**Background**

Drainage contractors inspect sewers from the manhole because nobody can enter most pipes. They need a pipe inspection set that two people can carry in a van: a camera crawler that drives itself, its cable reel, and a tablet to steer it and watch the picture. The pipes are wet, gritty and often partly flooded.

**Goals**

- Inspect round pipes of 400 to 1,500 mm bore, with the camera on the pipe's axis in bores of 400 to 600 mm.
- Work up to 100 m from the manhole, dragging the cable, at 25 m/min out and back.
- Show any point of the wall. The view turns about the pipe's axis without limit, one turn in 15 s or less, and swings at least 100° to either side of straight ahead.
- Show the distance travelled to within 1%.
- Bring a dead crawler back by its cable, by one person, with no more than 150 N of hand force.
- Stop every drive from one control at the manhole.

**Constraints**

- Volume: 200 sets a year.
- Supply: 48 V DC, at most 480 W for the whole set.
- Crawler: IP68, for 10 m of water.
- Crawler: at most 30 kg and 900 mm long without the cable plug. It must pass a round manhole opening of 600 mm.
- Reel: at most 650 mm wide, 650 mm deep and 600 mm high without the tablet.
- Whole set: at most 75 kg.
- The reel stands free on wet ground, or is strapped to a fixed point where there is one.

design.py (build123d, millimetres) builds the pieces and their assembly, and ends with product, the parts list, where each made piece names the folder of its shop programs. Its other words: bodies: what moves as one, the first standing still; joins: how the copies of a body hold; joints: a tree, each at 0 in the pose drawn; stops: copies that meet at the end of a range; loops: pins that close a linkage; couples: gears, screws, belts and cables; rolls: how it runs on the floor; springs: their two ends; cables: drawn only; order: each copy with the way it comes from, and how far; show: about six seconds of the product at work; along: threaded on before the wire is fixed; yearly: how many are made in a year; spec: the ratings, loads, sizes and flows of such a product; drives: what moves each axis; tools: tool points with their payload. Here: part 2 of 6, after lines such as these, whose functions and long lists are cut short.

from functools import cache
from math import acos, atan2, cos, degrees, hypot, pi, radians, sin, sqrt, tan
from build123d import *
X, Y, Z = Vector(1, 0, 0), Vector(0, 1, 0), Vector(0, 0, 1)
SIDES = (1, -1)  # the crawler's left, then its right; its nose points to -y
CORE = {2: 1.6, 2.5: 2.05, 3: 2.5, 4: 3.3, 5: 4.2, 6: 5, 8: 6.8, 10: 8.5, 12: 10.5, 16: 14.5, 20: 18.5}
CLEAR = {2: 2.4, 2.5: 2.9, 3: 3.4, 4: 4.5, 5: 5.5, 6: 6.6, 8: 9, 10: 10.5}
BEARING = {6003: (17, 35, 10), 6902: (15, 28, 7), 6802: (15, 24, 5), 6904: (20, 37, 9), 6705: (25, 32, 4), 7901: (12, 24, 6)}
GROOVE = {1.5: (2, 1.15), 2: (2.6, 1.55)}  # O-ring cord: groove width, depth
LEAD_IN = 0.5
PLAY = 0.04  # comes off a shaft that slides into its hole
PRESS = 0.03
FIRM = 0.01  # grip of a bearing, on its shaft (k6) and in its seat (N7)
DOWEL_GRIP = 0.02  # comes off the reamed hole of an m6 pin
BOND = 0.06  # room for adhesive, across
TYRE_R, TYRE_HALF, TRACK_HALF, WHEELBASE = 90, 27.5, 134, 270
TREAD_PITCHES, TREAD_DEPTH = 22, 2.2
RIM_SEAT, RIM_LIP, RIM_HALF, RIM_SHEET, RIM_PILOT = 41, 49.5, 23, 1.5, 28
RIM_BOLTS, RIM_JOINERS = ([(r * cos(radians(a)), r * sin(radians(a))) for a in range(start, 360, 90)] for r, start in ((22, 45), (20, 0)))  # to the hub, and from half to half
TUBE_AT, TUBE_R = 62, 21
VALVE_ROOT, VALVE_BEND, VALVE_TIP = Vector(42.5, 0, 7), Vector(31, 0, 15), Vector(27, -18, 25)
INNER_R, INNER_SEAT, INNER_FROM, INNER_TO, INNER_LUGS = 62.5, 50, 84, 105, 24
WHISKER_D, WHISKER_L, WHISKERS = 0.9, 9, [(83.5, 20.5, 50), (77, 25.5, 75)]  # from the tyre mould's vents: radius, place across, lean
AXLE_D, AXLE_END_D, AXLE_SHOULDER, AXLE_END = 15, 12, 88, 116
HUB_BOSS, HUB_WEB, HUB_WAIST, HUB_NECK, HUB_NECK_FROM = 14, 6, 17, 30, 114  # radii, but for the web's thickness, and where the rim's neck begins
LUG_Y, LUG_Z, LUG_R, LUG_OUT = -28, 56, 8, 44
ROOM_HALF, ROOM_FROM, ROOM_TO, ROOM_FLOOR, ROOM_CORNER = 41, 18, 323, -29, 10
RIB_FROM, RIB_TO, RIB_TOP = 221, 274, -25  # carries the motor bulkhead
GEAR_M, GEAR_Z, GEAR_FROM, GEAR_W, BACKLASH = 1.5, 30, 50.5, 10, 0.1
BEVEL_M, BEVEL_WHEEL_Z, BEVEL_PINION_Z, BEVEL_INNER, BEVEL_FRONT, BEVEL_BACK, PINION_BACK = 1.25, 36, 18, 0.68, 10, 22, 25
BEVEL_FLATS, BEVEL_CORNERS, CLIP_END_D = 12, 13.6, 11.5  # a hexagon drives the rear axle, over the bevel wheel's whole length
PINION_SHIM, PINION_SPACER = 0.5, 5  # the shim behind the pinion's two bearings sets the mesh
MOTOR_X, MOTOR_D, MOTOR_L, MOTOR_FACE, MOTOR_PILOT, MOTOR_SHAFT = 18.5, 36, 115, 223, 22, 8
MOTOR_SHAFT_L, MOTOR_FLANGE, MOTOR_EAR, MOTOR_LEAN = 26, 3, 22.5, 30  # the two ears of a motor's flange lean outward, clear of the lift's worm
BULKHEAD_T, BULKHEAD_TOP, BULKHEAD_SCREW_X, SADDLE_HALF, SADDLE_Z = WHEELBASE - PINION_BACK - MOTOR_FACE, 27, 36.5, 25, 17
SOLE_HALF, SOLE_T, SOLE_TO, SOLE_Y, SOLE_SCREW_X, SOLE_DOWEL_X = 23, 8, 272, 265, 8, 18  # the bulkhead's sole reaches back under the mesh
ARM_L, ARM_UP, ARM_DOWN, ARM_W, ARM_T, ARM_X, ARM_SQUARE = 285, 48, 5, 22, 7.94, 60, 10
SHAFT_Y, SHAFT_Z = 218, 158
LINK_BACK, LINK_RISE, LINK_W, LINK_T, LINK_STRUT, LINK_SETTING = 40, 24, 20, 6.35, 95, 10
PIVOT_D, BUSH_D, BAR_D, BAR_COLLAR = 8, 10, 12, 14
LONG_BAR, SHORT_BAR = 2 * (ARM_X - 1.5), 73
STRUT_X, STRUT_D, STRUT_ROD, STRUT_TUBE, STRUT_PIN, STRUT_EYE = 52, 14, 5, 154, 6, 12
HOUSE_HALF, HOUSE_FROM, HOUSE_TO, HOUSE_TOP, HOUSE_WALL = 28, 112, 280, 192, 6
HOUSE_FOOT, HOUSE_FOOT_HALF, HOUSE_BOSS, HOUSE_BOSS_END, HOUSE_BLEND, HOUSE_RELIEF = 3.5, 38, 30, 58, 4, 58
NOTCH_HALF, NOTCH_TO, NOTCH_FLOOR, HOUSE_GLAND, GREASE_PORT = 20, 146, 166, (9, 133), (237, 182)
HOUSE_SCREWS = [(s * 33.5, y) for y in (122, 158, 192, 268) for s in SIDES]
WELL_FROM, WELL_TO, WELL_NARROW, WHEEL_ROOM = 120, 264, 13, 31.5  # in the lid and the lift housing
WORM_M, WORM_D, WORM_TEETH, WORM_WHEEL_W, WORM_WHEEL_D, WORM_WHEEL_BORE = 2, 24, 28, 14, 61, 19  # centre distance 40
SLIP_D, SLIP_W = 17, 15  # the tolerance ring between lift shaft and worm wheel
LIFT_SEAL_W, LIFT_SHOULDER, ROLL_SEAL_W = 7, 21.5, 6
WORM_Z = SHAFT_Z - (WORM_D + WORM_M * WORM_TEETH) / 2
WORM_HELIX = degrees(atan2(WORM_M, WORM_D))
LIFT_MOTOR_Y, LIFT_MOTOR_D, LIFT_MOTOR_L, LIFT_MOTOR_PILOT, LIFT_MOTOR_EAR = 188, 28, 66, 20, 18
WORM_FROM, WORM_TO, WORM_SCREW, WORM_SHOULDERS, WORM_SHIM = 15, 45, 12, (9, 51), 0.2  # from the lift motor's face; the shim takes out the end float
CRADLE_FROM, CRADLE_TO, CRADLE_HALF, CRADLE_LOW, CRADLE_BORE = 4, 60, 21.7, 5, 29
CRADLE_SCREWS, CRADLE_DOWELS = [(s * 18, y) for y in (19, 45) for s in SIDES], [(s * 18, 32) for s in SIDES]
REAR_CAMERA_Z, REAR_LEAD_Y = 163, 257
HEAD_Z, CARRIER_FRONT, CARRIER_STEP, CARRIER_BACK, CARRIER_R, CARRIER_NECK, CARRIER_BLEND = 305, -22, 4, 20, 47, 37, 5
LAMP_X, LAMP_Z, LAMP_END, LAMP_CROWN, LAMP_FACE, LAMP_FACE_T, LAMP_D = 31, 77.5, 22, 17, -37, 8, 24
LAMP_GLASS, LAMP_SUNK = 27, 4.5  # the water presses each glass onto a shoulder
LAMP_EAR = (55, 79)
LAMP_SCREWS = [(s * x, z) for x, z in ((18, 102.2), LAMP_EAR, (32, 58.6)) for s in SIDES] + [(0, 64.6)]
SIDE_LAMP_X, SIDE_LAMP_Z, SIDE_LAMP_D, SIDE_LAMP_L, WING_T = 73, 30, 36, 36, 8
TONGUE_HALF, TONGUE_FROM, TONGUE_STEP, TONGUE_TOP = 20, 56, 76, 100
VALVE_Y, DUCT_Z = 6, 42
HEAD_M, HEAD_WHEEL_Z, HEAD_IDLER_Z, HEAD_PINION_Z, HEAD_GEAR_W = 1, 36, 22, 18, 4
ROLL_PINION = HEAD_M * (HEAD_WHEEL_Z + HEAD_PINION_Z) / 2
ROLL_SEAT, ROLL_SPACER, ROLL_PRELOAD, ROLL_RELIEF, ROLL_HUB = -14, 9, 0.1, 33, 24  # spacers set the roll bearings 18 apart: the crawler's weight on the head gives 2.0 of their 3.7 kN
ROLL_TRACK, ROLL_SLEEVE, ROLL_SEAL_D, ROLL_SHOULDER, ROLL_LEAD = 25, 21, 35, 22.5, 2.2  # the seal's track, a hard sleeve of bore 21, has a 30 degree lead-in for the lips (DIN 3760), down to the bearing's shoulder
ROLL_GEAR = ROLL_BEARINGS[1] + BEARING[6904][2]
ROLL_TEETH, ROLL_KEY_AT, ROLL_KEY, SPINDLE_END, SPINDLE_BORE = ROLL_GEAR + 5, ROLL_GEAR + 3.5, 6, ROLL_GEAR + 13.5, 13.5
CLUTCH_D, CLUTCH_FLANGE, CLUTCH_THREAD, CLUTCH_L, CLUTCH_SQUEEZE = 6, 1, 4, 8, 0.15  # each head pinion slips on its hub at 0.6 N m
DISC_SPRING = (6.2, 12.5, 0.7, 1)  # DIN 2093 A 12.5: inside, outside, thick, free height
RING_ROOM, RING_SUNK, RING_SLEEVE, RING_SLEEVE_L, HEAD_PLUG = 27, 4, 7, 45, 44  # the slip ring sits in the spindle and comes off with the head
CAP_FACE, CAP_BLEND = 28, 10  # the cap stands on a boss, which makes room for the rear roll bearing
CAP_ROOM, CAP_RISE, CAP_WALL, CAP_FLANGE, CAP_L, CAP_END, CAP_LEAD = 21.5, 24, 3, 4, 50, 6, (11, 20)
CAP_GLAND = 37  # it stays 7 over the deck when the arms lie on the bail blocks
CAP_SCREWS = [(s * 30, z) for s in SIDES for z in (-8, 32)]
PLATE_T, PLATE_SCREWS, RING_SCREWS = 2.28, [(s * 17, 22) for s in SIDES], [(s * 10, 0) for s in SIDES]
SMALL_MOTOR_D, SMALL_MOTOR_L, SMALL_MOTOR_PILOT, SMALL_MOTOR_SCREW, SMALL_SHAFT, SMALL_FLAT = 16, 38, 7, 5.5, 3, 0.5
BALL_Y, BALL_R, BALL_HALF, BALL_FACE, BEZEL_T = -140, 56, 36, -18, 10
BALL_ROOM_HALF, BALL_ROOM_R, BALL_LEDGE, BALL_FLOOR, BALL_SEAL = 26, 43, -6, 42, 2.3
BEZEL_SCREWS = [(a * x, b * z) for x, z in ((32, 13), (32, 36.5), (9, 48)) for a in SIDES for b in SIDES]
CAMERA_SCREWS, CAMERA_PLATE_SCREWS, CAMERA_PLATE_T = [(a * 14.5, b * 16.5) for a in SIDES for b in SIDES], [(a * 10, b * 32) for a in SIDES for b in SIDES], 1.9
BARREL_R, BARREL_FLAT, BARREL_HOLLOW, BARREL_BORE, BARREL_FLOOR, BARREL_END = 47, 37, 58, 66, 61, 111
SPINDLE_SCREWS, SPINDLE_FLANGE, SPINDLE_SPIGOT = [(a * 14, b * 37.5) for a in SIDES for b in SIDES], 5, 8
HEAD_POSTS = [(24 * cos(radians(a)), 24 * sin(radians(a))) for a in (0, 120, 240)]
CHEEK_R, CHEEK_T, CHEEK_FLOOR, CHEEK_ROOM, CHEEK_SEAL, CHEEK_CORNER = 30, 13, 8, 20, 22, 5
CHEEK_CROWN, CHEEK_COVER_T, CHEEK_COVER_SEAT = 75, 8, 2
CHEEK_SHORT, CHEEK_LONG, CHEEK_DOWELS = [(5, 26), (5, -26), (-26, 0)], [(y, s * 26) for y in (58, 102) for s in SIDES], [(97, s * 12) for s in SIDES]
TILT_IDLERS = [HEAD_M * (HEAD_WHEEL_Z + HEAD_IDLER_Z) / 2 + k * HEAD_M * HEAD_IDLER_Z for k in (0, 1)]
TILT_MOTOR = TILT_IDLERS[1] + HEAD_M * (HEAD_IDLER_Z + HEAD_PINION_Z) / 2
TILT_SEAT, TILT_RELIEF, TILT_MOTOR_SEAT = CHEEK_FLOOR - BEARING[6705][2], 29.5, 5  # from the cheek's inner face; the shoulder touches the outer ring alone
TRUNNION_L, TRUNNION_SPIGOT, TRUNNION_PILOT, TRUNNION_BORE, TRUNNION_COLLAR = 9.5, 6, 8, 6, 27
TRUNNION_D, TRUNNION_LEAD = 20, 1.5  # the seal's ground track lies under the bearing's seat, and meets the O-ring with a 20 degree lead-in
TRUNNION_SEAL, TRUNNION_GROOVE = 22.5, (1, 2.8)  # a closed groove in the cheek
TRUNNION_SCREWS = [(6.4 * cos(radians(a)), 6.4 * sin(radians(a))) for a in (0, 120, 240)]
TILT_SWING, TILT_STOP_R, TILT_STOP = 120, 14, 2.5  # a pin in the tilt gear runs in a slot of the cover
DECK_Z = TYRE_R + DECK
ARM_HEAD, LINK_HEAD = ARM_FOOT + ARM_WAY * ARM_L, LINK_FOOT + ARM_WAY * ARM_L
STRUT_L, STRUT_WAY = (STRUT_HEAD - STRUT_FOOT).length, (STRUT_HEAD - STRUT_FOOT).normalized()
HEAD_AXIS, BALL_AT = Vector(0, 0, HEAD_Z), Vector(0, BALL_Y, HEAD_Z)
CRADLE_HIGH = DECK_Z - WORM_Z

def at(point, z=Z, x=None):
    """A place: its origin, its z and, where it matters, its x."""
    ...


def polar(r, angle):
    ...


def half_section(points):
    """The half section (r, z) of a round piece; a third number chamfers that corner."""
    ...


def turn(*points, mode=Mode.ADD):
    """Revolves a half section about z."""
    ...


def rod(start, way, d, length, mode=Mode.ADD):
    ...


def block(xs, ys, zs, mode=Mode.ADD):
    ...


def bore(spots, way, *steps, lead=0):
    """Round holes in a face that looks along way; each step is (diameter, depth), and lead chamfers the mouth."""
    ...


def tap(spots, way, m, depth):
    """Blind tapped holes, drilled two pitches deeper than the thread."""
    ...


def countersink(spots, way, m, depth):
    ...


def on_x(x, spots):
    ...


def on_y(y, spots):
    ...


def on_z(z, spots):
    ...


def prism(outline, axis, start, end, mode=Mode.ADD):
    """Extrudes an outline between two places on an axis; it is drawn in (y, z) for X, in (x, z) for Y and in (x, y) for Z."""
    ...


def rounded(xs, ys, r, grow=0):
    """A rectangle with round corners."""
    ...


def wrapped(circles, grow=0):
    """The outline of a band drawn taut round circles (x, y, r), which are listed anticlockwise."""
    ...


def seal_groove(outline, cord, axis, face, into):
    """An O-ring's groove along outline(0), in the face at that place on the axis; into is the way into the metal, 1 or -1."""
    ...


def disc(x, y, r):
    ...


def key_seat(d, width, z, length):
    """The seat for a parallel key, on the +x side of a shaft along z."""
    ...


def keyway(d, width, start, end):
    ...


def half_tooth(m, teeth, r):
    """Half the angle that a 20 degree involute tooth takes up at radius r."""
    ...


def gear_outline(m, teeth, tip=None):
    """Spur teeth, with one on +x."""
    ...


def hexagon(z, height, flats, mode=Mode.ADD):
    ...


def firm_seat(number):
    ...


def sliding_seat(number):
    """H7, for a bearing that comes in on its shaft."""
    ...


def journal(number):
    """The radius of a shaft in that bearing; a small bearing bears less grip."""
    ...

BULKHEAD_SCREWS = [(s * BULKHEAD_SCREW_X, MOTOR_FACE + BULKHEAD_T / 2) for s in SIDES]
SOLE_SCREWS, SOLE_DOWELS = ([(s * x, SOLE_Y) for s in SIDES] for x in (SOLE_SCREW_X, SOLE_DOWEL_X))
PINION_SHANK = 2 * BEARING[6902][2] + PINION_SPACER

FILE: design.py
def bevel_gear(teeth, mate, front, back, hub):
    """Straight bevel teeth, one on +x; the apex is the origin and the hub lies toward +z."""
    cone, reach = atan2(teeth, mate), BEVEL_M * hypot(teeth, mate) / 2
    along, out = Vector(sin(cone), 0, cos(cone)), Vector(cos(cone), 0, -sin(cone))
    spot = lambda f, h: tuple((along * reach + out * h * BEVEL_M) * f)[::2]
    heel = spot(1, -2.4)
    turn((0, front), (spot(BEVEL_INNER, -2)[0], front), spot(BEVEL_INNER, -1.6), spot(BEVEL_INNER, 1), spot(1, 1), heel, (hub / 2, heel[1] + 0.4), (hub / 2, back, 0.4), (0, back))
    virtual = teeth / cos(cone)
    pitch_r = BEVEL_M * virtual / 2
    flank = [polar(r, pi / virtual - half_tooth(BEVEL_M, virtual, r)) for r in (pitch_r + h * BEVEL_M for h in (-1.25, -0.6, 0, 0.5, 1.15))]
    gap = [along * reach + out * (u - pitch_r) + Y * s * v for s in SIDES for u, v in flank[::s]]
    cutter = loft([Face(Wire.make_polygon([p * f for p in gap])) for f in (BEVEL_INNER - 0.04, 1.04)], ruled=True, mode=Mode.PRIVATE)
    with PolarLocations(0, teeth, 180 / teeth):
        add(cutter, mode=Mode.SUBTRACT)


@cache
def make_bevel_wheel():
    with BuildPart() as wheel:
        bevel_gear(BEVEL_WHEEL_Z, BEVEL_PINION_Z, BEVEL_FRONT, BEVEL_BACK, 24)
        hexagon(0, BEVEL_BACK, BEVEL_FLATS, Mode.SUBTRACT)
    return wheel.part


@cache
def make_bevel_pinion():
    """Its shank runs in two bearings of its own, so that the motor's shaft gives it torque alone."""
    with BuildPart() as pinion:
        bevel_gear(BEVEL_PINION_Z, BEVEL_WHEEL_Z, 16.3, PINION_BACK, 18)
        turn((0, PINION_BACK), (journal(6902), PINION_BACK), (journal(6902), PINION_BACK + PINION_SHANK, LEAD_IN), (0, PINION_BACK + PINION_SHANK))
        bore([(0, 0, PINION_BACK + PINION_SHANK)], Z, (MOTOR_SHAFT + PLAY, PINION_BACK + PINION_SHANK), lead=LEAD_IN)
        block((MOTOR_SHAFT / 2 - 0.98, MOTOR_SHAFT / 2 + 0.1), (-3, 3), (WHEELBASE - MOTOR_FACE - MOTOR_SHAFT_L, PINION_BACK + PINION_SHANK - 2))  # the flat of its D-bore
    return pinion.part


@cache
def make_bulkhead():
    """Carries both drive motors and their pinions' bearings, under a saddle for the lift's worm. Its screws stand before and behind the mesh"""
    back, half = MOTOR_FACE + BULKHEAD_T, ROOM_HALF - 0.5
    across, high = polar(MOTOR_EAR, radians(90 - MOTOR_LEAN))
    with BuildSketch() as outline:
        add(rounded((-half, half), (RIB_TOP, BULKHEAD_TOP), 1))
        add(rounded((-SADDLE_HALF, SADDLE_HALF), (SADDLE_Z, 2 * BULKHEAD_TOP), 3.5), mode=Mode.SUBTRACT)
        add(disc(0, WORM_Z - TYRE_R, CRADLE_BORE / 2 + 3), mode=Mode.SUBTRACT)
    with BuildPart() as bulkhead:
        prism(outline.sketch, Y, MOTOR_FACE, back)
        block((-SOLE_HALF, SOLE_HALF), (back, SOLE_TO), (RIB_TOP, RIB_TOP + SOLE_T))
        bore([(s * MOTOR_X, back, 0) for s in SIDES], Y, (firm_seat(6902)[0], PINION_SHANK + PINION_SHIM), (MOTOR_PILOT, BULKHEAD_T), lead=LEAD_IN)
        tap([(s * (MOTOR_X + k * across), MOTOR_FACE, k * high) for s in SIDES for k in SIDES], -Y, 4, 10.2)
        bore(on_z(BULKHEAD_TOP, BULKHEAD_SCREWS + SOLE_SCREWS), Z, (CLEAR[4], BULKHEAD_TOP - RIB_TOP))
        bore(on_z(RIB_TOP + SOLE_T, SOLE_DOWELS), Z, (4 + DOWEL_GRIP, SOLE_T))
    return bulkhead.part


# ================================================================ wheels
HUB_FACE = TRACK_HALF - RIM_SHEET


@cache
def make_wheel_hub():
    """Carries the small solid tyre, and the rim on its neck."""
    pilot, washer = RIM_PILOT / 2 - 0.1, AXLE_END + 1
    with BuildPart() as hub:
        turn((AXLE_END_D / 2, AXLE_SHOULDER, 0.3), (INNER_SEAT - 6, AXLE_SHOULDER), (INNER_SEAT - 6, INNER_FROM, LEAD_IN), (INNER_SEAT, INNER_FROM, LEAD_IN), (INNER_SEAT, INNER_TO, 1), (HUB_WAIST, INNER_TO),
             (HUB_WAIST, HUB_NECK_FROM), (HUB_NECK, HUB_NECK_FROM), (HUB_NECK, HUB_FACE, LEAD_IN), (pilot, HUB_FACE), (pilot, HUB_FACE + 4, LEAD_IN), (10.5, HUB_FACE + 4, LEAD_IN), (10.5, washer), (AXLE_END_D / 2, washer))
        turn((HUB_BOSS, AXLE_SHOULDER), (INNER_SEAT - 6, AXLE_SHOULDER), (INNER_SEAT - 6, INNER_TO - HUB_WEB), (HUB_BOSS, INNER_TO - HUB_WEB), mode=Mode.SUBTRACT)
        keyway(AXLE_END_D, 4, AXLE_SHOULDER, washer)
        tap(on_z(HUB_FACE, RIM_BOLTS), Z, 6, 14.5)
        bore(on_z(HUB_FACE, RIM_JOINERS), Z, (10.5, 4.5))  # for the heads of the rim's own bolts
    return hub.part


@cache
def make_solid_tyre():
    width = INNER_TO - INNER_FROM
    with BuildPart() as tyre:
        turn((INNER_SEAT + 0.02, 0), (INNER_R, 0, 4), (INNER_R, width, 2), (INNER_SEAT + 0.02, width))
        with PolarLocations(INNER_R, INNER_LUGS):
            with Locations((0, 0, width / 6)):
                Box(9, 5, width * 0.7, mode=Mode.SUBTRACT)
        with PolarLocations(INNER_R, INNER_LUGS, 180 / INNER_LUGS):
            with Locations((0, 0, width * 5 / 6)):
                Box(9, 5, width * 0.55, mode=Mode.SUBTRACT)
    return tyre.part


@cache
def make_tyre():
    floor, pitch = TYRE_R - TREAD_DEPTH, 360 / TREAD_PITCHES
    with BuildSketch(Plane.XZ) as carcass:
        with BuildLine():
            for s in SIDES:
                Polyline((floor, 0), (floor - 1.7, s * 12.5), (floor - 6, s * 21), (73, s * (TYRE_HALF - 1.5)))
                ThreePointArc((73, s * (TYRE_HALF - 1.5)), (62, s * (TYRE_HALF - 0.3)), (RIM_LIP, s * RIM_HALF))
                Polyline((RIM_LIP, s * RIM_HALF), (RIM_SEAT, s * RIM_HALF), (RIM_SEAT, s * 13), (TUBE_AT - TUBE_R * cos(0.6), s * TUBE_R * sin(0.6)))
            ThreePointArc((TUBE_AT - TUBE_R * cos(0.6), TUBE_R * sin(0.6)), (TUBE_AT + TUBE_R, 0), (TUBE_AT - TUBE_R * cos(0.6), -TUBE_R * sin(0.6)))
        make_face()
    centre = [(11.4, 0), (2.4, 6.2), (-2.4, 6.2), (-11.4, 0), (-2.4, -6.2), (2.4, -6.2)]
    shoulder = [(10.2, 0), (8.2, 11), (-8.2, 11), (-10.2, 0), (-2.4, -6.2), (2.4, -6.2)]
    rows = [  # a block's outline, its place across, its stagger, and the section of its row
        (centre, 0, 0, [(TYRE_R, -7), (TYRE_R, 7), (floor - 2.5, 7), (floor - 2.5, -7)]),
        (centre, 8.4, 0.5, [(TYRE_R - 0.2, 1), (TYRE_R - 2.7, 16), (floor - 4.5, 16), (floor - 2, 1)]),
        (shoulder, 16.8, 0, [(TYRE_R - 0.9, 10), (TYRE_R - 5.8, 21.5), (76, TYRE_HALF - 0.3), (74.5, TYRE_HALF - 0.3), (77, 19), (floor - 3, 10)]),
    ]
    blocks = []
    for corners, z, stagger, section in rows:
        with BuildSketch() as cell:
            Polygon(*[(u, z + v) for u, v in corners], align=None)
        with BuildPart() as tread:
            extrude(half_section(section), 12, both=True)
            prism(cell.sketch, X, 60, TYRE_R + 1, Mode.INTERSECT)
        blocks += [tread.part.rotate(Axis.X, flip).rotate(Axis.Z, (k + stagger) * pitch) for flip in ((0, 180) if z else (0,)) for k in range(TREAD_PITCHES)]
    for r, z, lean in WHISKERS:
        whisker = at((r, 0, z), X.rotate(Axis.Y, -lean)) * Cylinder(WHISKER_D / 2, WHISKER_L, align=(Align.CENTER, Align.CENTER, Align.MIN))
        blocks += [whisker.rotate(Axis.X, flip).rotate(Axis.Z, k * pitch) for flip in (0, 180) for k in range(TREAD_PITCHES)]
    with BuildPart() as tyre:
        revolve(carcass.sketch.rotate(Axis.Z, pitch / 4), Axis.Z)
        add(blocks, clean=False)
    return tyre.part


@cache
def make_inner_tube():
    with BuildPart() as tube:
        Torus(TUBE_AT, TUBE_R - 0.05)
        Torus(TUBE_AT, TUBE_R - 1.2, mode=Mode.SUBTRACT)
    return tube.part


@cache
def make_valve():
    """The tube's bent Schrader stem with its hexagon cap."""
    way = (VALVE_TIP - VALVE_BEND).normalized()
    with BuildPart() as valve:
        with BuildLine() as stem:
            FilletPolyline(VALVE_ROOT, VALVE_BEND, VALVE_TIP, radius=7)
        with BuildSketch(Plane(VALVE_ROOT, z_dir=VALVE_BEND - VALVE_ROOT)):
            Circle(3.2)
        sweep(path=stem.wire())
        rod(VALVE_ROOT, VALVE_BEND - VALVE_ROOT, 10, 3.2)  # its foot lies behind the rim
        with BuildSketch(Plane(VALVE_TIP - way * 6, z_dir=way)):
            RegularPolygon(4.8, 6)
        extrude(amount=10)
    return valve.part


@cache
def make_rim():
    """Two pressed halves, back to back; four bolts of its own hold them together when the wheel is off."""
    t = RIM_SHEET
    with BuildPart() as rim:
        with BuildSketch(Plane.XZ) as section:
            Polygon((RIM_PILOT / 2, 0), (32, 0), (RIM_SEAT, 11), (RIM_SEAT, RIM_HALF), (RIM_LIP, RIM_HALF), (RIM_LIP, RIM_HALF + t), (RIM_SEAT - t, RIM_HALF + t), (RIM_SEAT - t, 11.5), (31.3, t), (RIM_PILOT / 2, t), align=None)
            fillet([v for v in section.vertices() if abs(v.X - RIM_SEAT + t) < 0.01], 4)
            mirror(about=Plane.XZ)
        revolve(axis=Axis.Z)
        bore(on_z(t, RIM_BOLTS), Z, (CLEAR[6], 2 * t))
        bore(on_z(t, RIM_JOINERS), Z, (CLEAR[5], 2 * t))
        rod(VALVE_ROOT, VALVE_BEND - VALVE_ROOT, 7.5, 14, Mode.SUBTRACT)
    return rim.part


# ================================================================ lift
@cache
def make_lift_housing():
    """Its origin lies on the lift shaft."""
    y, z = lambda v: v - SHAFT_Y, lambda v: v - SHAFT_Z
    inside, boss = HOUSE_HALF - HOUSE_WALL, HOUSE_BOSS / 2
    with BuildPart() as housing:
        prism(rounded((-HOUSE_HALF, HOUSE_HALF), (y(HOUSE_FROM), y(HOUSE_TO)), 4), Z, z(DECK_Z), z(HOUSE_TOP))
        chamfer(housing.edges().group_by(Axis.Z)[-1], 2)
        rod((-HOUSE_BOSS_END, 0, 0), X, HOUSE_BOSS, 2 * HOUSE_BOSS_END)
        fillet([e for e in housing.edges().filter_by(GeomType.CIRCLE) if abs(e.radius - boss) < 0.01 and abs(e.arc_center.X) < HOUSE_HALF + 1], HOUSE_BLEND - 0.03)
        prism(rounded((-HOUSE_FOOT_HALF, HOUSE_FOOT_HALF), (y(HOUSE_FROM), y(HOUSE_TO)), 4), Z, z(DECK_Z), z(DECK_Z) + HOUSE_FOOT)
        for s in SIDES:  # the foot leaves the cutter room round each boss
            with BuildSketch(mode=Mode.PRIVATE) as relief:
                Circle(HOUSE_RELIEF / 2)
                Circle(boss + HOUSE_BLEND + 0.2, mode=Mode.SUBTRACT)
            prism(relief.sketch, X, s * HOUSE_HALF, s * HOUSE_FOOT_HALF, Mode.SUBTRACT)
        prism(rounded((-NOTCH_HALF, NOTCH_HALF), (y(HOUSE_FROM) - 20, y(NOTCH_TO)), 7), Z, z(NOTCH_FLOOR), z(HOUSE_TOP), Mode.SUBTRACT)
        # rooms for the leads and for the worm wheel; the cradle hangs under the foot
        prism(rounded((-inside, inside), (y(WELL_FROM), y(LIFT_MOTOR_Y)), 7), Z, z(DECK_Z), z(NOTCH_FLOOR - 8), Mode.SUBTRACT)
        prism(rounded((-WELL_NARROW, WELL_NARROW), (y(NOTCH_TO + 8), WHEEL_ROOM), 7), Z, z(DECK_Z), WHEEL_ROOM, Mode.SUBTRACT)
        tap([(x, y(LIFT_MOTOR_Y + v), z(DECK_Z)) for x, v in CRADLE_SCREWS], -Z, 4, 9.2)
        bore([(x, y(LIFT_MOTOR_Y + v), z(DECK_Z)) for x, v in CRADLE_DOWELS], -Z, (4 - DOWEL_GRIP, 6))
        for s in SIDES:
            bore([(s * HOUSE_BOSS_END, 0, 0)], X * s, (firm_seat(6802)[0], HOUSE_BOSS_END - LIFT_BEARING), (LIFT_SHOULDER, HOUSE_BOSS_END), lead=LEAD_IN)
        bore([(HOUSE_HALF, LINK_BACK, LINK_RISE)], X, (BAR_COLLAR + 0.4, HOUSE_HALF - TONGUE_HALF), (BAR_D, 2 * HOUSE_HALF))
        bore([(HOUSE_HALF, y(GREASE_PORT[0]), z(GREASE_PORT[1]))], X, (5, 9.5), (CORE[5], HOUSE_HALF - WELL_NARROW))
        bore([(x, y(v), z(DECK_Z) + HOUSE_FOOT) for x, v in HOUSE_SCREWS], Z, (CLEAR[4], HOUSE_FOOT))
        bore([(HOUSE_GLAND[0], y(HOUSE_GLAND[1]), z(NOTCH_FLOOR))], Z, (12, 8))
        bore([(0, y(HOUSE_TO), z(REAR_CAMERA_Z))], Y, (16, 13), (CORE[16], 16), (8, HOUSE_TO - REAR_LEAD_Y))
        bore([(0, y(REAR_LEAD_Y), z(DECK_Z))], -Z, (10, REAR_CAMERA_Z + 5 - DECK_Z))
    return housing.part


@cache
def make_worm_cradle():
    """Holds the worm under its wheel, with a belly that lies in the bulkhead's saddle; the lift motor's face is y = 0"""
    r, (front, rear) = CRADLE_BORE / 2, WORM_SHOULDERS
    x, z = polar(r, -atan2(CRADLE_LOW, CRADLE_HALF) - acos(r / hypot(CRADLE_LOW, CRADLE_HALF)))
    with BuildSketch() as belly:
        with BuildLine():
            Polyline((x, z), (CRADLE_HALF, -CRADLE_LOW), (-CRADLE_HALF, -CRADLE_LOW), (-x, z))
            ThreePointArc((-x, z), (0, -r), (x, z))
        make_face()
    with BuildPart() as cradle:
        block((-CRADLE_HALF, CRADLE_HALF), (CRADLE_FROM, CRADLE_TO), (-CRADLE_LOW, CRADLE_HIGH))
        bore([(0, CRADLE_FROM, 0)], -Y, (CRADLE_BORE, rear - CRADLE_FROM))
        prism(belly.sketch, Y, rear, CRADLE_TO)
        bore([(0, rear, 0)], -Y, (sliding_seat(7901)[0], BEARING[7901][2] + WORM_SHIM), (20, CRADLE_TO - rear))
        prism(rounded((-WORM_WHEEL_W / 2 - 2, WORM_WHEEL_W / 2 + 2), (front, rear), 3.5), Z, 0, CRADLE_HIGH, Mode.SUBTRACT)
        bore(on_z(CRADLE_HIGH, CRADLE_SCREWS), Z, (CLEAR[4], CRADLE_HIGH + CRADLE_LOW))
        bore(on_z(CRADLE_HIGH, CRADLE_DOWELS), Z, (4 + DOWEL_GRIP, 6))
        tap([(s * LIFT_MOTOR_EAR, CRADLE_FROM, 0) for s in SIDES], -Y, 3, 10)
    return cradle.part


LIFT_MOTOR_EARS = [(0, s * LIFT_MOTOR_EAR) for s in SIDES]


@cache
def make_worm_cap():
    """Closes the cradle with the worm's front bearing, and centres the lift motor"""
    r = (CRADLE_BORE - PLAY) / 2
    with BuildPart() as cap:
        turn((0, 0), (r, 0), (r, WORM_SHOULDERS[0], LEAD_IN), (0, WORM_SHOULDERS[0]))
        for ear in LIFT_MOTOR_EARS:
            prism(wrapped([(0, 0, r), (*ear, CRADLE_HALF - LIFT_MOTOR_EAR)]), Z, 0, CRADLE_FROM)
        bore([(0, 0, WORM_SHOULDERS[0])], Z, sliding_seat(7901), (LIFT_MOTOR_PILOT, WORM_SHOULDERS[0]), lead=0.3)
        bore(on_z(CRADLE_FROM, LIFT_MOTOR_EARS), Z, (CLEAR[3], CRADLE_FROM))
    return cap.part


WORM_GAP = SHAFT_Y - LIFT_MOTOR_Y - (2 + (90 + ARM_UP) * WORM_TEETH / 360 % 1) * pi * WORM_M  # a gap lies under the wheel's lowest tooth


@cache
def make_worm():
    """Single start, right hand, between two angular contact bearings; z runs from the lift motor's face."""
    lead, tip, root, r, neck, (front, rear), wide = pi * WORM_M, WORM_D / 2 + WORM_M, WORM_D / 2 - 1.25 * WORM_M, journal(7901), 7.7, WORM_SHOULDERS, BEARING[7901][2]
    half_gap = lambda r: lead / 4 + BACKLASH / 2 + (r - WORM_D / 2) * tan(radians(20))
    groove = sweep(half_section([(r, s * half_gap(r)) for r, s in ((root, -1), (tip + 0.3, -1), (tip + 0.3, 1), (root, 1))]), Helix(lead, lead, root), is_frenet=True)
    with BuildPart() as worm:
        turn((0, front - wide), (r, front - wide, 0.3), (r, front), (neck, front), (neck, WORM_FROM), (tip, WORM_FROM, 1), (tip, WORM_TO, 1), (neck, WORM_TO), (neck, rear), (r, rear), (r, rear + wide, 0.3), (0, rear + wide))
        for k in range(-1, 6):
            add(groove.moved(Location((0, 0, WORM_GAP + k * lead))), mode=Mode.SUBTRACT)
        bore([(0, 0, front - wide)], -Z, (6.02, 14))
        rod((0, 0, WORM_SCREW), X, 4, neck + 1, Mode.SUBTRACT)
    return worm.part


@cache
def make_worm_wheel():
    """Its hub fills the room between the housing's walls."""
    twist, hub = degrees(WORM_WHEEL_W * tan(radians(WORM_HELIX)) / (WORM_M * WORM_TEETH / 2)), WELL_NARROW - 0.2
    start = gear_outline(WORM_M, WORM_TEETH, WORM_WHEEL_D / 2).face().rotate(Axis.Z, -twist / 2).translate((0, 0, -WORM_WHEEL_W / 2))
    with BuildPart() as wheel:
        add(Solid.extrude_linear_with_rotation(start, (0, 0, 0), (0, 0, WORM_WHEEL_W), twist))
        Torus(SHAFT_Z - WORM_Z, WORM_D / 2 - WORM_M, rotation=(0, 0, 180 / WORM_TEETH), mode=Mode.SUBTRACT)
        rod((0, 0, -hub), Z, 28, 2 * hub)
        bore([(0, 0, -hub)], -Z, (WORM_WHEEL_BORE, 2 * hub), lead=1)
    return wheel.part


LIFT_BEARING, LIFT_SHAFT_END = HOUSE_BOSS_END - LIFT_SEAL_W - 1 - BEARING[6802][2], ARM_X + ARM_T - 0.4


@cache
def make_lift_shaft():
    """Two lands centre the worm wheel. The tolerance ring in the groove between them slips at 24 N m, before the motor stalls"""
    r, middle, land, square = journal(6802), SLIP_D / 2, (WORM_WHEEL_BORE - 2 * PLAY) / 2, ARM_SQUARE / 2 - PLAY / 2
    half = [(middle, SLIP_W / 2 + 0.1), (land, SLIP_W / 2 + 0.1), (land, WELL_NARROW, LEAD_IN), (middle, WELL_NARROW), (middle, LIFT_BEARING, 0.4), (r, LIFT_BEARING), (r, LIFT_SHAFT_END), (0, LIFT_SHAFT_END)]
    with BuildPart() as shaft:
        turn(*[(x, -z, *edge) for x, z, *edge in half[::-1]], *half)
        with BuildSketch() as flats:
            Circle(r + 1)
            RectangleRounded(2 * square, 2 * square, 0.6, mode=Mode.SUBTRACT)
        for s in SIDES:
            prism(flats.sketch, Z, s * ARM_X, s * LIFT_SHAFT_END, Mode.SUBTRACT)
            tap([(0, 0, s * LIFT_SHAFT_END)], Z * s, 5, 12)
    return shaft.part


@cache
def make_tolerance_ring():
    """A split band of waved spring strip, which is sprung open into the shaft's groove."""
    strip, waves = 0.4, 12
    low, high = (SLIP_D - PLAY) / 2, (WORM_WHEEL_BORE + PLAY) / 2 - strip
    line = [(r, 2 * pi * (k + part) / waves) for k in range(waves) for r, part in ((low, 0.03), (low, 0.2), (high, 0.4), (high, 0.6), (low, 0.8), (low, 0.97))]
    with BuildPart() as ring:
        with BuildSketch():
            Polygon(*[polar(r + strip, a) for r, a in line], *[polar(r, a) for r, a in line[::-1]], align=None)
        extrude(amount=SLIP_W)
    return ring.part


@cache
def make_lift_arm():
    with BuildPart() as arm:
        with BuildSketch() as outline:
            add(wrapped([(0, 0, ARM_W / 2), (ARM_L, 0, ARM_W / 2)]))
            Circle(HOUSE_BOSS / 2)
            fillet([v for v in outline.vertices() if 5 < v.X < ARM_W and abs(v.Y) > 1], 30)
            Rectangle(ARM_SQUARE, ARM_SQUARE, mode=Mode.SUBTRACT)
        extrude(amount=ARM_T)
        bore([(ARM_L, 0, ARM_T)], Z, (BUSH_D, ARM_T))
    return arm.part


LINK_HOLES = [(LINK_STRUT + k * LINK_SETTING, 0) for k in (-1, 0, 1)]  # the gas spring's pivot, and a spare hole on either side


@cache
def make_lift_link():
    with BuildPart() as link:
        with BuildSketch():
            add(wrapped([(0, 0, LINK_W / 2), (ARM_L, 0, LINK_W / 2)]))
            add(wrapped([(0, 0, LINK_W / 2), (8, -17, 6), (62, 0, LINK_W / 2)]))
            add(wrapped([(17, -9, 3.5), (33, -5, 3.5)]), mode=Mode.SUBTRACT)
        extrude(amount=LINK_T)
        bore([(0, 0, LINK_T), (ARM_L, 0, LINK_T)], Z, (BUSH_D, LINK_T))
        bore(on_z(LINK_T, LINK_HOLES), Z, (5, LINK_T))
    return link.part


def pivot_bar(length):
    """Only its middle is a press fit; it goes in as far as its collar."""
    free, fixed, collar = (BAR_D - 0.2) / 2, (BAR_D + PRESS) / 2, BAR_COLLAR / 2
    with BuildPart() as bar:
        turn((0, -length / 2), (free, -length / 2, LEAD_IN), (free, -TONGUE_HALF - 1), (fixed, -TONGUE_HALF), (fixed, TONGUE_HALF), (collar, TONGUE_HALF), (collar, TONGUE_HALF + 3, LEAD_IN), (free, TONGUE_HALF + 3),
             (free, length / 2, LEAD_IN), (0, length / 2))
        for s in SIDES:
            tap([(0, 0, s * length / 2)], Z * s, 6, 13)
    return bar.part


@cache
def make_long_pivot_bar():
    return pivot_bar(LONG_BAR)


@cache
def make_short_pivot_bar():
    return pivot_bar(SHORT_BAR)


def strut_eye(z, ball=0):
    """An eye along x whose boss reaches to the lug or link beside it; ball is the radius of a round head on it."""
    start, wide = LUG_OUT + 0.2 - STRUT_X, STRUT_EYE - 0.4
    rod((start, 0, z), X, 11, wide)
    if ball:
        with BuildPart(mode=Mode.PRIVATE) as head:
            Sphere(ball)
            Box(2 * ball, 2 * ball, wide - 3, mode=Mode.INTERSECT)
        add(at((start + wide / 2, 0, z), X, Z) * head.part)
    rod((-10, 0, z), X, STRUT_PIN + 0.04, 20, Mode.SUBTRACT)


@cache
def make_gas_spring_tube():
    with BuildPart() as tube:
        turn((0, 0), (3.5, 0), (3.5, 16), (STRUT_D / 2, 16, 2.5), (STRUT_D / 2, STRUT_TUBE, 1.5), (STRUT_ROD / 2 + 0.03, STRUT_TUBE), (STRUT_ROD / 2 + 0.03, 40), (0, 40))
        strut_eye(0)
    return tube.part


@cache
def make_gas_spring_rod():
    with BuildPart() as plunger:
        turn((0, STRUT_TUBE - 30), (STRUT_ROD / 2, STRUT_TUBE - 30), (STRUT_ROD / 2, STRUT_L - 18), (4.5, STRUT_L - 18, 0.6), (4.5, STRUT_L - 8), (3.5, STRUT_L - 6), (3.5, STRUT_L), (0, STRUT_L))
        strut_eye(STRUT_L, 7.5)
    return plunger.part


@cache
def make_rear_camera():
    """A sealed M16 camera with its ring of lamps."""
    with BuildPart() as camera:
        turn((0, -10), (8, -10), (8, 0), (12, 0), (12, 12, 1), (6, 12), (5, 11), (0, 11))
    return camera.part

# ================================================================ carrier and lamps
def kidney(grow=0):
    """The lamp block's outline: a crown, two round ends, and a hollow that clears the head."""
    ends = [Vector(s * LAMP_X, LAMP_Z) for s in SIDES]
    crown, r = Vector(0, LAMP_CROWN), LAMP_END + grow
    over, under = [e + (e - crown).normalized() * r for e in ends], [e - e.normalized() * r for e in ends]
    with BuildSketch() as outline:
        with BuildLine():
            ThreePointArc(over[0], (0, LAMP_CROWN + (over[0] - crown).length), over[1])
            ThreePointArc(over[1], ends[1] - X * r, under[1])
            ThreePointArc(under[1], (0, under[0].length), under[0])
            ThreePointArc(under[0], ends[0] + X * r, over[0])
        make_face()
    return outline.sketch


def lamp_outline():
    with BuildSketch() as outline:
        add(kidney())
        for s in SIDES:
            add(wrapped([(s * (LAMP_EAR[0] - 12), LAMP_EAR[1], 9), (s * LAMP_EAR[0], LAMP_EAR[1], 3.6)]))
        fillet([v for v in outline.vertices() if abs(abs(v.X) - LAMP_X - LAMP_END) < 2 and abs(v.Y - LAMP_EAR[1]) > 3.6], 7)
    return outline.sketch


def lamp_seal_line(grow):
    return kidney(grow - 6.5)


def cap_outline(grow=0):
    return wrapped([(0, 0, CAP_ROOM), (0, CAP_RISE, CAP_ROOM)], grow)


def cap_flange():
    return wrapped([(-8, -1, 27), (8, -1, 27), (8, CAP_RISE + 1, 27), (-8, CAP_RISE + 1, 27)])


def cap_seal_line(grow):
    return cap_outline(2.5 + grow)


LAMP_JOINT = LAMP_FACE + LAMP_FACE_T
LAMP_TOP = LAMP_CROWN + hypot(LAMP_X, LAMP_Z - LAMP_CROWN) + LAMP_END
SIDE_LAMPS = [(s * SIDE_LAMP_X, SIDE_LAMP_Z) for s in SIDES]


def carrier_outline(*more):
    """The lamp block on its neck, with what else stands out at that depth; the corners at the neck are blended."""
    with BuildSketch() as outline:
        with BuildLine():
            ThreePointArc((-CARRIER_NECK, 0), (0, -CARRIER_NECK), (CARRIER_NECK, 0))
            Polyline((CARRIER_NECK, 0), (CARRIER_NECK, LAMP_Z), (-CARRIER_NECK, LAMP_Z), (-CARRIER_NECK, 0))
        make_face()
        add([lamp_outline(), *more])
        fillet([v for v in outline.vertices() if abs(abs(v.X) - CARRIER_NECK) < 0.01 and 1 < v.Y < LAMP_Z], CARRIER_BLEND)
    return outline.sketch


@cache
def make_carrier():
    long_bar, short_bar = ARM_HEAD - HEAD_AXIS, LINK_HEAD - HEAD_AXIS
    with BuildSketch() as boss:  # under the cap; it runs into the tongue
        add(cap_flange())
        Rectangle(2 * TONGUE_HALF, TONGUE_STEP, align=(Align.CENTER, Align.MIN))
        fillet([v for v in boss.vertices() if abs(abs(v.X) - TONGUE_HALF) < 0.01 and v.Y < TONGUE_FROM], CAP_BLEND)
    with BuildPart() as carrier:
        prism(lamp_outline(), Y, LAMP_JOINT, CARRIER_FRONT)
        prism(carrier_outline(disc(0, 0, CARRIER_R)), Y, CARRIER_FRONT, CARRIER_STEP)
        prism(carrier_outline(wrapped([(x, z, 12) for x, z in SIDE_LAMPS])), Y, CARRIER_STEP, CARRIER_STEP + WING_T)
        prism(carrier_outline(), Y, CARRIER_STEP + WING_T, CARRIER_BACK)
        prism(boss.sketch, Y, CARRIER_BACK, CAP_FACE)
        # the tongue that takes the pivot bars
        prism(rounded((-TONGUE_HALF, TONGUE_HALF), (TONGUE_FROM, TONGUE_TOP), 4), Y, CARRIER_BACK, long_bar.Y + 11)
        prism(rounded((-TONGUE_HALF, TONGUE_HALF), (TONGUE_STEP, TONGUE_TOP), 4), Y, CARRIER_BACK, short_bar.Y + 11)
        bore([bar + X * TONGUE_HALF for bar in (long_bar, short_bar)], X, (BAR_D, 2 * TONGUE_HALF), lead=LEAD_IN)
        # lamp room
        prism(kidney(-9), Y, LAMP_JOINT, CARRIER_BACK - 9, Mode.SUBTRACT)
        seal_groove(lamp_seal_line, 1.5, Y, LAMP_JOINT, 1)
        tap(on_y(LAMP_JOINT, LAMP_SCREWS), -Y, 2.5, 6.5)
        bore(on_y(CARRIER_STEP, SIDE_LAMPS), -Y, (CLEAR[10], WING_T))
        # the roll axis: gear room, bearings, seal
        prism(wrapped([(0, 0, CAP_ROOM), (0, ROLL_PINION, 11)]), Y, ROLL_GEAR, CAP_FACE, Mode.SUBTRACT)
        bore([(0, ROLL_GEAR, 0)], Y, (firm_seat(6904)[0], ROLL_GEAR - ROLL_SEAT), (ROLL_RELIEF, ROLL_GEAR - ROLL_SEAT + 0.3), (28, ROLL_GEAR - CARRIER_FRONT), lead=LEAD_IN)
        bore([(0, CARRIER_FRONT, 0)], -Y, (ROLL_SEAL_D, ROLL_SEAL_W), lead=LEAD_IN)
        seal_groove(cap_seal_line, 1.5, Y, CAP_FACE, -1)
        tap(on_y(CAP_FACE, CAP_SCREWS), Y, 3, 7)
        tap(on_y(CAP_FACE, PLATE_SCREWS), Y, 2.5, 6.5)
        # the duct to the lamp room, closed by the fill valve
        bore([(0, VALVE_Y, LAMP_TOP)], Z, (14, 1.2), (8, 14), (CORE[8], LAMP_TOP - DUCT_Z + 2))
        bore([(0, CAP_FACE, DUCT_Z)], Y, (5, CAP_FACE - VALVE_Y))
    return carrier.part


@cache
def make_lamp_face():
    """Its back is z = 0."""
    lamps = [(s * LAMP_X, LAMP_Z) for s in SIDES]
    with BuildPart() as face:
        prism(lamp_outline(), Z, 0, LAMP_FACE_T)
        chamfer(face.edges().group_by(Axis.Z)[-1], 1.5)
        bore(on_z(LAMP_FACE_T, lamps), Z, (LAMP_GLASS, LAMP_SUNK), (LAMP_D, LAMP_FACE_T), lead=1)
        bore(on_z(LAMP_FACE_T, LAMP_SCREWS), Z, (4.8, 1.4), (CLEAR[2.5], LAMP_FACE_T))
    return face.part


@cache
def make_led_spot():
    """An 8 W lamp in its reflector can, which looks along +z from z = 0."""
    with BuildPart() as spot:
        turn((0, -14), ((LAMP_D - BOND) / 2, -14, 0.4), ((LAMP_D - BOND) / 2, 0), (10.5, 0), (8.5, -4), (4, -8), (2.5, -8), (1.5, -6), (0, -5.5))
    return spot.part


@cache
def make_glass(d, thick):
    with BuildPart() as glass:
        rod((0, 0, 0), Z, d, thick)
    return glass.part


@cache
def make_side_lamp():
    """Its back is z = 0; the lead is potted in the threaded stem."""
    r, stem = SIDE_LAMP_D / 2, -WING_T - 7
    with BuildPart() as lamp:
        turn((2, stem), (5, stem, 0.8), (5, -3), (4, -3), (4, 0), (12, 0), (r, 8), (r, SIDE_LAMP_L, 1), (LAMP_GLASS / 2, SIDE_LAMP_L, 1), (LAMP_GLASS / 2, SIDE_LAMP_L - LAMP_SUNK),
             (LAMP_D / 2, SIDE_LAMP_L - LAMP_SUNK), (LAMP_D / 2, SIDE_LAMP_L - 18.5), (8, SIDE_LAMP_L - 18.5), (8, 8), (2, 8))
    return lamp.part


@cache
def make_carrier_cap():
    """Covers the roll motor and slip ring; its flange lies on y = 0."""
    with BuildPart() as cap:
        prism(cap_outline(CAP_WALL), Y, 0, CAP_L)
        chamfer(cap.edges().group_by(Axis.Y)[-1], 2)
        prism(cap_flange(), Y, 0, CAP_FLANGE)
        prism(cap_outline(), Y, 0, CAP_L - CAP_END, Mode.SUBTRACT)
        bore(on_y(CAP_FLANGE, CAP_SCREWS), Y, (CLEAR[3], CAP_FLANGE))
        bore([(0, CAP_L, CAP_GLAND)], Y, (12, CAP_END))
        for s in SIDES:  # glands for the side lamps' leads
            bore([(s * (CAP_ROOM + CAP_WALL), *CAP_LEAD)], X * s, (6, CAP_WALL))
    return cap.part


@cache
def make_motor_plate():
    """Carries the roll motor, and holds the slip ring's sleeve, whose leads come in through the slit."""
    with BuildPart() as plate:
        with BuildSketch():
            add(rounded((-20.5, 20.5), (-11, ROLL_PINION + 10), 11))
            Circle(RING_SLEEVE / 2, mode=Mode.SUBTRACT)
            Rectangle(2.5, 12, align=(Align.CENTER, Align.MAX), mode=Mode.SUBTRACT)
        extrude(amount=PLATE_T)
        bore([(0, ROLL_PINION, PLATE_T)], Z, (SMALL_MOTOR_PILOT, PLATE_T))
        bore([(s * SMALL_MOTOR_SCREW, ROLL_PINION, PLATE_T) for s in SIDES], Z, (2.2, PLATE_T))
        bore(on_z(PLATE_T, PLATE_SCREWS), Z, (CLEAR[2.5], PLATE_T))
    return plate.part


@cache
def make_head_slip_ring():
    with BuildPart() as stator:
        turn((0, -22), (6.2, -22), (6.2, 0), (12.5, 0), (12.5, 1.7), (3, 1.7), (3, 4), (0, 4))
        bore(on_z(1.7, RING_SCREWS), Z, (CLEAR[2], 1.7))
        bore([(0, 0, -22)], -Z, (5.1, 8))
    return stator.part


@cache
def make_head_slip_rotor():
    with BuildPart() as rotor:
        turn((0, -29), (2.5, -29, 0.4), (2.5, -14.3), (0, -14.3))
    return rotor.part


@cache
def make_head_plug():
    """A mated pair; the head's half passes the roll bearings, gear and lock nut"""
    with BuildPart() as plug:
        prism(rounded((-7, 7), (-3.5, 3.5), 0.5), Z, 0, 8)
        prism(rounded((-8, 8), (-4.5, 4.5), 0.5), Z, 5, 16)
    return plug.part


# ================================================================ head
SPINDLE_FACE = BALL_Y + BARREL_END
RING_SEAT = SPINDLE_FACE - SPINDLE_SPIGOT + RING_SUNK


@cache
def make_spindle():
    """Closes the barrel and slides into the carrier's bearings, so that the head comes off when its plug and lock nut are undone; z is the carrier's y."""
    spigot, face, back, r = (BARREL_BORE - 0.08) / 2, SPINDLE_FACE, SPINDLE_FACE + SPINDLE_FLANGE, (BEARING[6904][0] - FIRM) / 2
    groove, neck, (width, depth) = face - SPINDLE_SPIGOT / 2, (ROLL_SLEEVE + PRESS) / 2, GROOVE[2]
    with BuildPart() as spindle:
        turn((SPINDLE_BORE / 2, face - SPINDLE_SPIGOT), (spigot, face - SPINDLE_SPIGOT, LEAD_IN), (spigot, groove - width / 2), (spigot - depth, groove - width / 2), (spigot - depth, groove + width / 2), (spigot, groove + width / 2),
             (spigot, face), (BARREL_R, face), (BARREL_R, back, 1), (neck, back), (neck, ROLL_SEAT - 0.2), (r, ROLL_SEAT - 0.2),
             (r, ROLL_TEETH + 2), (r - 0.8, ROLL_TEETH + 2), (r - 0.8, ROLL_TEETH + 3.6), (10, ROLL_TEETH + 3.6), (10, SPINDLE_END, 0.7), (SPINDLE_BORE / 2, SPINDLE_END, LEAD_IN))
        key_seat(BEARING[6904][0], 3, ROLL_KEY_AT, ROLL_KEY)
        countersink([(z, x, back) for x, z in SPINDLE_SCREWS], Z, 3, SPINDLE_FLANGE)
        tap(on_z(face - SPINDLE_SPIGOT, HEAD_POSTS), -Z, 3, 6)
        bore([(0, 0, face - SPINDLE_SPIGOT)], -Z, (RING_ROOM, RING_SUNK))
        tap(on_z(RING_SEAT, RING_SCREWS), -Z, 2, 5)
        prism(wrapped([(0, 0, 2), (0, RING_ROOM / 2 - 2.1, 2)]), Z, RING_SEAT, RING_SEAT + 1, Mode.SUBTRACT)  # the gas passes under the slip ring's flange
    return spindle.part


@cache
def make_seal_sleeve():
    """The roll seal's hard track; it stands on the spindle's flange at z = 0, and the front roll bearing bears on its other end."""
    inside, length = ROLL_SLEEVE / 2, ROLL_SEAT - SPINDLE_FACE - SPINDLE_FLANGE
    with BuildPart() as sleeve:
        turn((inside, 0), (ROLL_TRACK / 2, 0), (ROLL_TRACK / 2, length - ROLL_LEAD), (ROLL_SHOULDER / 2, length), (inside, length))
    return sleeve.part


@cache
def make_outer_spacer():
    inside, outside = ROLL_RELIEF / 2, (BEARING[6904][1] - 0.1) / 2
    with BuildPart() as spacer:
        turn((inside, 0, 0.3), (outside, 0, 0.3), (outside, ROLL_SPACER, 0.3), (inside, ROLL_SPACER, 0.3))
    return spacer.part


@cache
def make_inner_spacer():
    """It is ground short to suit its pair of bearings, so that the lock nut takes up their play and preloads them. Its rim keeps it centred until the spindle comes in"""
    inside, hub, rim, length = (BEARING[6904][0] + 0.1) / 2, ROLL_HUB / 2, (ROLL_RELIEF - 1) / 2, ROLL_SPACER - ROLL_PRELOAD
    with BuildPart() as spacer:
        turn((inside, 0, 0.3), (hub, 0), (hub, 1), (rim, 1, 0.3), (rim, length - 1, 0.3), (hub, length - 1), (hub, length), (inside, length, 0.3))
    return spacer.part


@cache
def make_roll_gear():
    with BuildPart() as gear:
        prism(gear_outline(HEAD_M, HEAD_WHEEL_Z), Z, ROLL_TEETH, ROLL_TEETH + HEAD_GEAR_W)
        turn((0, ROLL_GEAR), (ROLL_HUB / 2, ROLL_GEAR), (ROLL_HUB / 2, ROLL_GEAR + 0.6), (13.5, ROLL_GEAR + 0.6), (13.5, ROLL_TEETH), (0, ROLL_TEETH))
        bore([(0, 0, ROLL_TEETH + HEAD_GEAR_W)], Z, (BEARING[6904][0] + PLAY, ROLL_TEETH + HEAD_GEAR_W), lead=0.3)
        keyway(BEARING[6904][0], 3, ROLL_GEAR, ROLL_TEETH + HEAD_GEAR_W)
    return gear.part


@cache
def make_lock_nut():
    with BuildPart() as nut:
        turn((10, 0), (14, 0, 0.5), (14, 4, 0.5), (10, 4))
        with PolarLocations(14, 4):
            Box(3, 4, 10, mode=Mode.SUBTRACT)
    return nut.part


@cache
def make_head_pinion():
    """It turns on its hub, between the flange and a disc spring."""
    with BuildPart() as pinion:
        extrude(gear_outline(HEAD_M, HEAD_PINION_Z), HEAD_GEAR_W, dir=Z)
        bore([(0, 0, 0)], -Z, (DISC_SPRING[1], CLUTCH_FLANGE), (CLUTCH_D + PLAY, HEAD_GEAR_W))
    return pinion.part


def clutch_bore():
    """For the head motor's shaft with its flat."""
    with BuildSketch() as section:
        Circle((SMALL_SHAFT + PLAY) / 2)
        with Locations((SMALL_SHAFT / 2 - SMALL_FLAT + PLAY / 2, 0)):
            Rectangle(SMALL_SHAFT, SMALL_SHAFT, align=(Align.MIN, Align.CENTER), mode=Mode.SUBTRACT)
    return section.sketch


@cache
def make_clutch_hub():
    """Its nut is set on the bench and locked; then it slides onto the motor's shaft"""
    flange = DISC_SPRING[1] / 2 - 0.25
    with BuildPart() as hub:
        turn((0, 0), (flange, 0), (flange, CLUTCH_FLANGE), (CLUTCH_D / 2, CLUTCH_FLANGE), (CLUTCH_D / 2, CLUTCH_L, LEAD_IN), (0, CLUTCH_L))
        prism(clutch_bore(), Z, 0, CLUTCH_L, Mode.SUBTRACT)
    return hub.part


@cache
def make_disc_spring():
    """At its free height; the nut presses it down."""
    inside, outside, thick, high = DISC_SPRING
    with BuildPart() as spring:
        turn((inside / 2, high - thick), (outside / 2, 0), (outside / 2, thick), (inside / 2, high))
    return spring.part


@cache
def make_tilt_idler():
    with BuildPart() as idler:
        extrude(gear_outline(HEAD_M, HEAD_IDLER_Z), HEAD_GEAR_W, dir=Z)
        bore([(0, 0, HEAD_GEAR_W)], Z, (4.1, HEAD_GEAR_W), lead=0.3)
    return idler.part


@cache
def make_tilt_gear():
    with BuildPart() as gear:
        extrude(gear_outline(HEAD_M, HEAD_WHEEL_Z), HEAD_GEAR_W, dir=Z)
        bore([(0, 0, HEAD_GEAR_W)], Z, (TRUNNION_PILOT, HEAD_GEAR_W))
        bore(on_z(HEAD_GEAR_W, TRUNNION_SCREWS), Z, (2.7, HEAD_GEAR_W))
        bore([(-TILT_STOP_R, 0, HEAD_GEAR_W)], Z, (TILT_STOP - DOWEL_GRIP, HEAD_GEAR_W))
    return gear.part


TRUNNION_STEP, TRUNNION_SEAT = GROOVE[1.5][0] - TRUNNION_SPIGOT, [BARREL_FLAT - BALL_HALF + z for z in (TILT_SEAT, CHEEK_FLOOR)]


@cache
def make_trunnion():
    """It comes in with its bearing on it, and enters the ball at z = 0 with an O-ring round its end; the camera's wires pass through it"""
    r, seat, pilot, (start, end) = (TRUNNION_D - PLAY) / 2, journal(6705), (TRUNNION_PILOT - PLAY) / 2, TRUNNION_SEAT
    neck, nose = r - GROOVE[1.5][1], r - TRUNNION_LEAD * tan(radians(20))
    with BuildPart() as trunnion:
        turn((TRUNNION_BORE / 2, -TRUNNION_SPIGOT), (neck, -TRUNNION_SPIGOT, 0.3), (neck, TRUNNION_STEP), (nose, TRUNNION_STEP), (r, TRUNNION_STEP + TRUNNION_LEAD), (r, start), (seat, start, 0.3), (seat, end),
             (TRUNNION_COLLAR / 2, end), (TRUNNION_COLLAR / 2, TRUNNION_L), (pilot, TRUNNION_L), (pilot, TRUNNION_L + 1.5, 0.3), (TRUNNION_BORE / 2, TRUNNION_L + 1.5))
        bore(on_z(TRUNNION_L, TRUNNION_SCREWS), Z, (2.7, TRUNNION_L + TRUNNION_SPIGOT))
    return trunnion.part


def motor_seal_line(grow):
    return disc(TILT_MOTOR, 0, 10.75 + grow)


BARREL_FRONT, BARREL_HOLLOW_FLOOR = (sqrt(BARREL_HOLLOW**2 - r**2) for r in (BARREL_R - 1, 12.5))


@cache
def make_barrel():
    """Its origin is the middle of the ball."""
    with BuildPart() as barrel:
        rod((0, BARREL_FRONT, 0), Y, 2 * BARREL_R, BARREL_END - BARREL_FRONT)
        Sphere(BARREL_HOLLOW, rotation=(-90, 0, 0), mode=Mode.SUBTRACT)
        rod((0, BARREL_HOLLOW_FLOOR, 0), Y, 29, 3)  # a flat floor for the drill
        bore([(0, BARREL_END, 0)], Y, (BARREL_BORE, BARREL_END - BARREL_FLOOR), lead=1)
        block((-BARREL_FLAT, BARREL_FLAT), (0, BARREL_END), (-BARREL_R - 1, BARREL_R + 1), Mode.INTERSECT)
        tap(on_y(BARREL_END, SPINDLE_SCREWS), Y, 3, 8)
        for s in SIDES:
            bore([(s * BARREL_FLAT, TILT_MOTOR, 0)], X * s, (SMALL_MOTOR_D + 1, 10))
            seal_groove(motor_seal_line, 1.5, X, s * BARREL_FLAT, -s)
            tap(on_x(s * BARREL_FLAT, CHEEK_LONG), X * s, 2.5, 7)
            bore(on_x(s * BARREL_FLAT, CHEEK_DOWELS), X * s, (3 - DOWEL_GRIP, 4))
    return barrel.part


def cheek_outline():
    x, z = BARREL_END - CHEEK_CORNER, CHEEK_R - CHEEK_CORNER
    return wrapped([(0, 0, CHEEK_R), (x, -z, CHEEK_CORNER), (x, z, CHEEK_CORNER)])


def cheek_seal_line(grow):
    return wrapped([(0, 0, CHEEK_SEAL), (TILT_MOTOR, 0, CHEEK_SEAL)], grow)


TILT_MOTOR_SCREWS = [(TILT_MOTOR, s * SMALL_MOTOR_SCREW) for s in SIDES]


@cache
def make_cheek():
    """One prong of the fork: gears lie in the left one, wires in the right. Its inner face is z = 0."""
    seat = sliding_seat(6705)
    with BuildPart() as cheek:
        prism(cheek_outline(), Z, 0, CHEEK_T)
        prism(cheek_seal_line(CHEEK_ROOM - CHEEK_SEAL), Z, CHEEK_FLOOR, CHEEK_T, Mode.SUBTRACT)
        seal_groove(cheek_seal_line, 1.5, Z, CHEEK_T, -1)
        bore([(0, 0, CHEEK_FLOOR)], Z, seat, (TILT_RELIEF, seat[1] + 0.3), (TRUNNION_D + 0.3, CHEEK_FLOOR), lead=0.3)
        prism(disc(0, 0, TRUNNION_SEAL / 2), Z, *TRUNNION_GROOVE, Mode.SUBTRACT)
        bore([(x, 0, CHEEK_FLOOR) for x in TILT_IDLERS], Z, (4 - DOWEL_GRIP, 5))
        bore([(TILT_MOTOR, 0, CHEEK_FLOOR)], Z, (SMALL_MOTOR_PILOT, CHEEK_FLOOR))
        bore(on_z(CHEEK_FLOOR, TILT_MOTOR_SCREWS), Z, (4.2, CHEEK_FLOOR - TILT_MOTOR_SEAT), (2.2, CHEEK_FLOOR))
        tap(on_z(CHEEK_T, CHEEK_SHORT), Z, 2.5, 7)
        bore(on_z(CHEEK_T, CHEEK_LONG), Z, (2.7, CHEEK_T))
        bore(on_z(0, CHEEK_DOWELS), -Z, (3.1, 5))
    return cheek.part


@cache
def make_cheek_cover():
    with BuildPart() as cover:
        prism(cheek_outline(), Z, 0, CHEEK_COVER_T)
        chamfer(cover.edges().group_by(Axis.Z)[-1], 4.5)
        prism(disc(0, CHEEK_COVER_T - CHEEK_CROWN - 0.1, CHEEK_CROWN), X, -CHEEK_R - 1, BARREL_END + 1, Mode.INTERSECT)
        with BuildSketch(mode=Mode.PRIVATE) as room:  # for screw heads and wires
            Circle(10)
            add(wrapped([(0, 0, 5), (TILT_MOTOR, 0, 5)]))
        prism(room.sketch, Z, 0, 3.5, Mode.SUBTRACT)
        bore([(TILT_MOTOR, 0, 0)], -Z, (DISC_SPRING[1] + 1.5, 4.5))  # for the tilt clutch
        with BuildSketch(mode=Mode.PRIVATE) as slot:  # its ends stop the tilt 2 degrees past its range
            with BuildLine(mode=Mode.PRIVATE) as swing:
                CenterArc((0, 0), TILT_STOP_R, 180 - TILT_SWING, 2 * TILT_SWING)
            SlotArc(swing.wire(), TILT_STOP + 1)
        prism(slot.sketch, Z, 0, 3.5, Mode.SUBTRACT)
        bore(on_z(CHEEK_COVER_T, CHEEK_SHORT + CHEEK_LONG), Z, (4.8, CHEEK_COVER_T - CHEEK_COVER_SEAT), (2.7, CHEEK_COVER_T))
    return cover.part


def ball_room(grow=0):
    with BuildSketch() as outline:
        Circle(BALL_ROOM_R + grow)
        Rectangle(2 * (BALL_ROOM_HALF + grow), 4 * BALL_R, mode=Mode.INTERSECT)
        fillet([v for v in outline.vertices() if abs(v.Y) > 1], 5 + grow)
    return outline.sketch


def ball_seal_line(grow):
    return ball_room(BALL_SEAL + grow)


@cache
def make_camera_ball():
    wall = BALL_HALF - BALL_ROOM_HALF + 2
    with BuildPart() as ball:
        Sphere(BALL_R, rotation=(-90, 0, 0))
        block((-BALL_HALF, BALL_HALF), (BALL_FACE, BALL_R - 2), (-BALL_R - 1, BALL_R + 1), Mode.INTERSECT)
        prism(ball_room(), Y, BALL_FACE, BALL_LEDGE, Mode.SUBTRACT)
        prism(rounded((2 - BALL_ROOM_HALF, BALL_ROOM_HALF - 2), (-BALL_ROOM_HALF, BALL_ROOM_HALF), 8), Y, BALL_LEDGE, BALL_FLOOR, Mode.SUBTRACT)
        seal_groove(ball_seal_line, 1.5, Y, BALL_FACE, 1)
        tap(on_y(BALL_FACE, BEZEL_SCREWS), -Y, 2.5, 6)
        tap(on_y(BALL_LEDGE, CAMERA_PLATE_SCREWS), -Y, 2.5, 7)
        for s in SIDES:
            bore([(s * BALL_HALF, 0, 0)], X * s, (TRUNNION_D, TRUNNION_SPIGOT), (TRUNNION_BORE, wall), lead=LEAD_IN)
            bore(on_x(s * BALL_HALF, TRUNNION_SCREWS), X * s, (2.5, wall))
    return ball.part
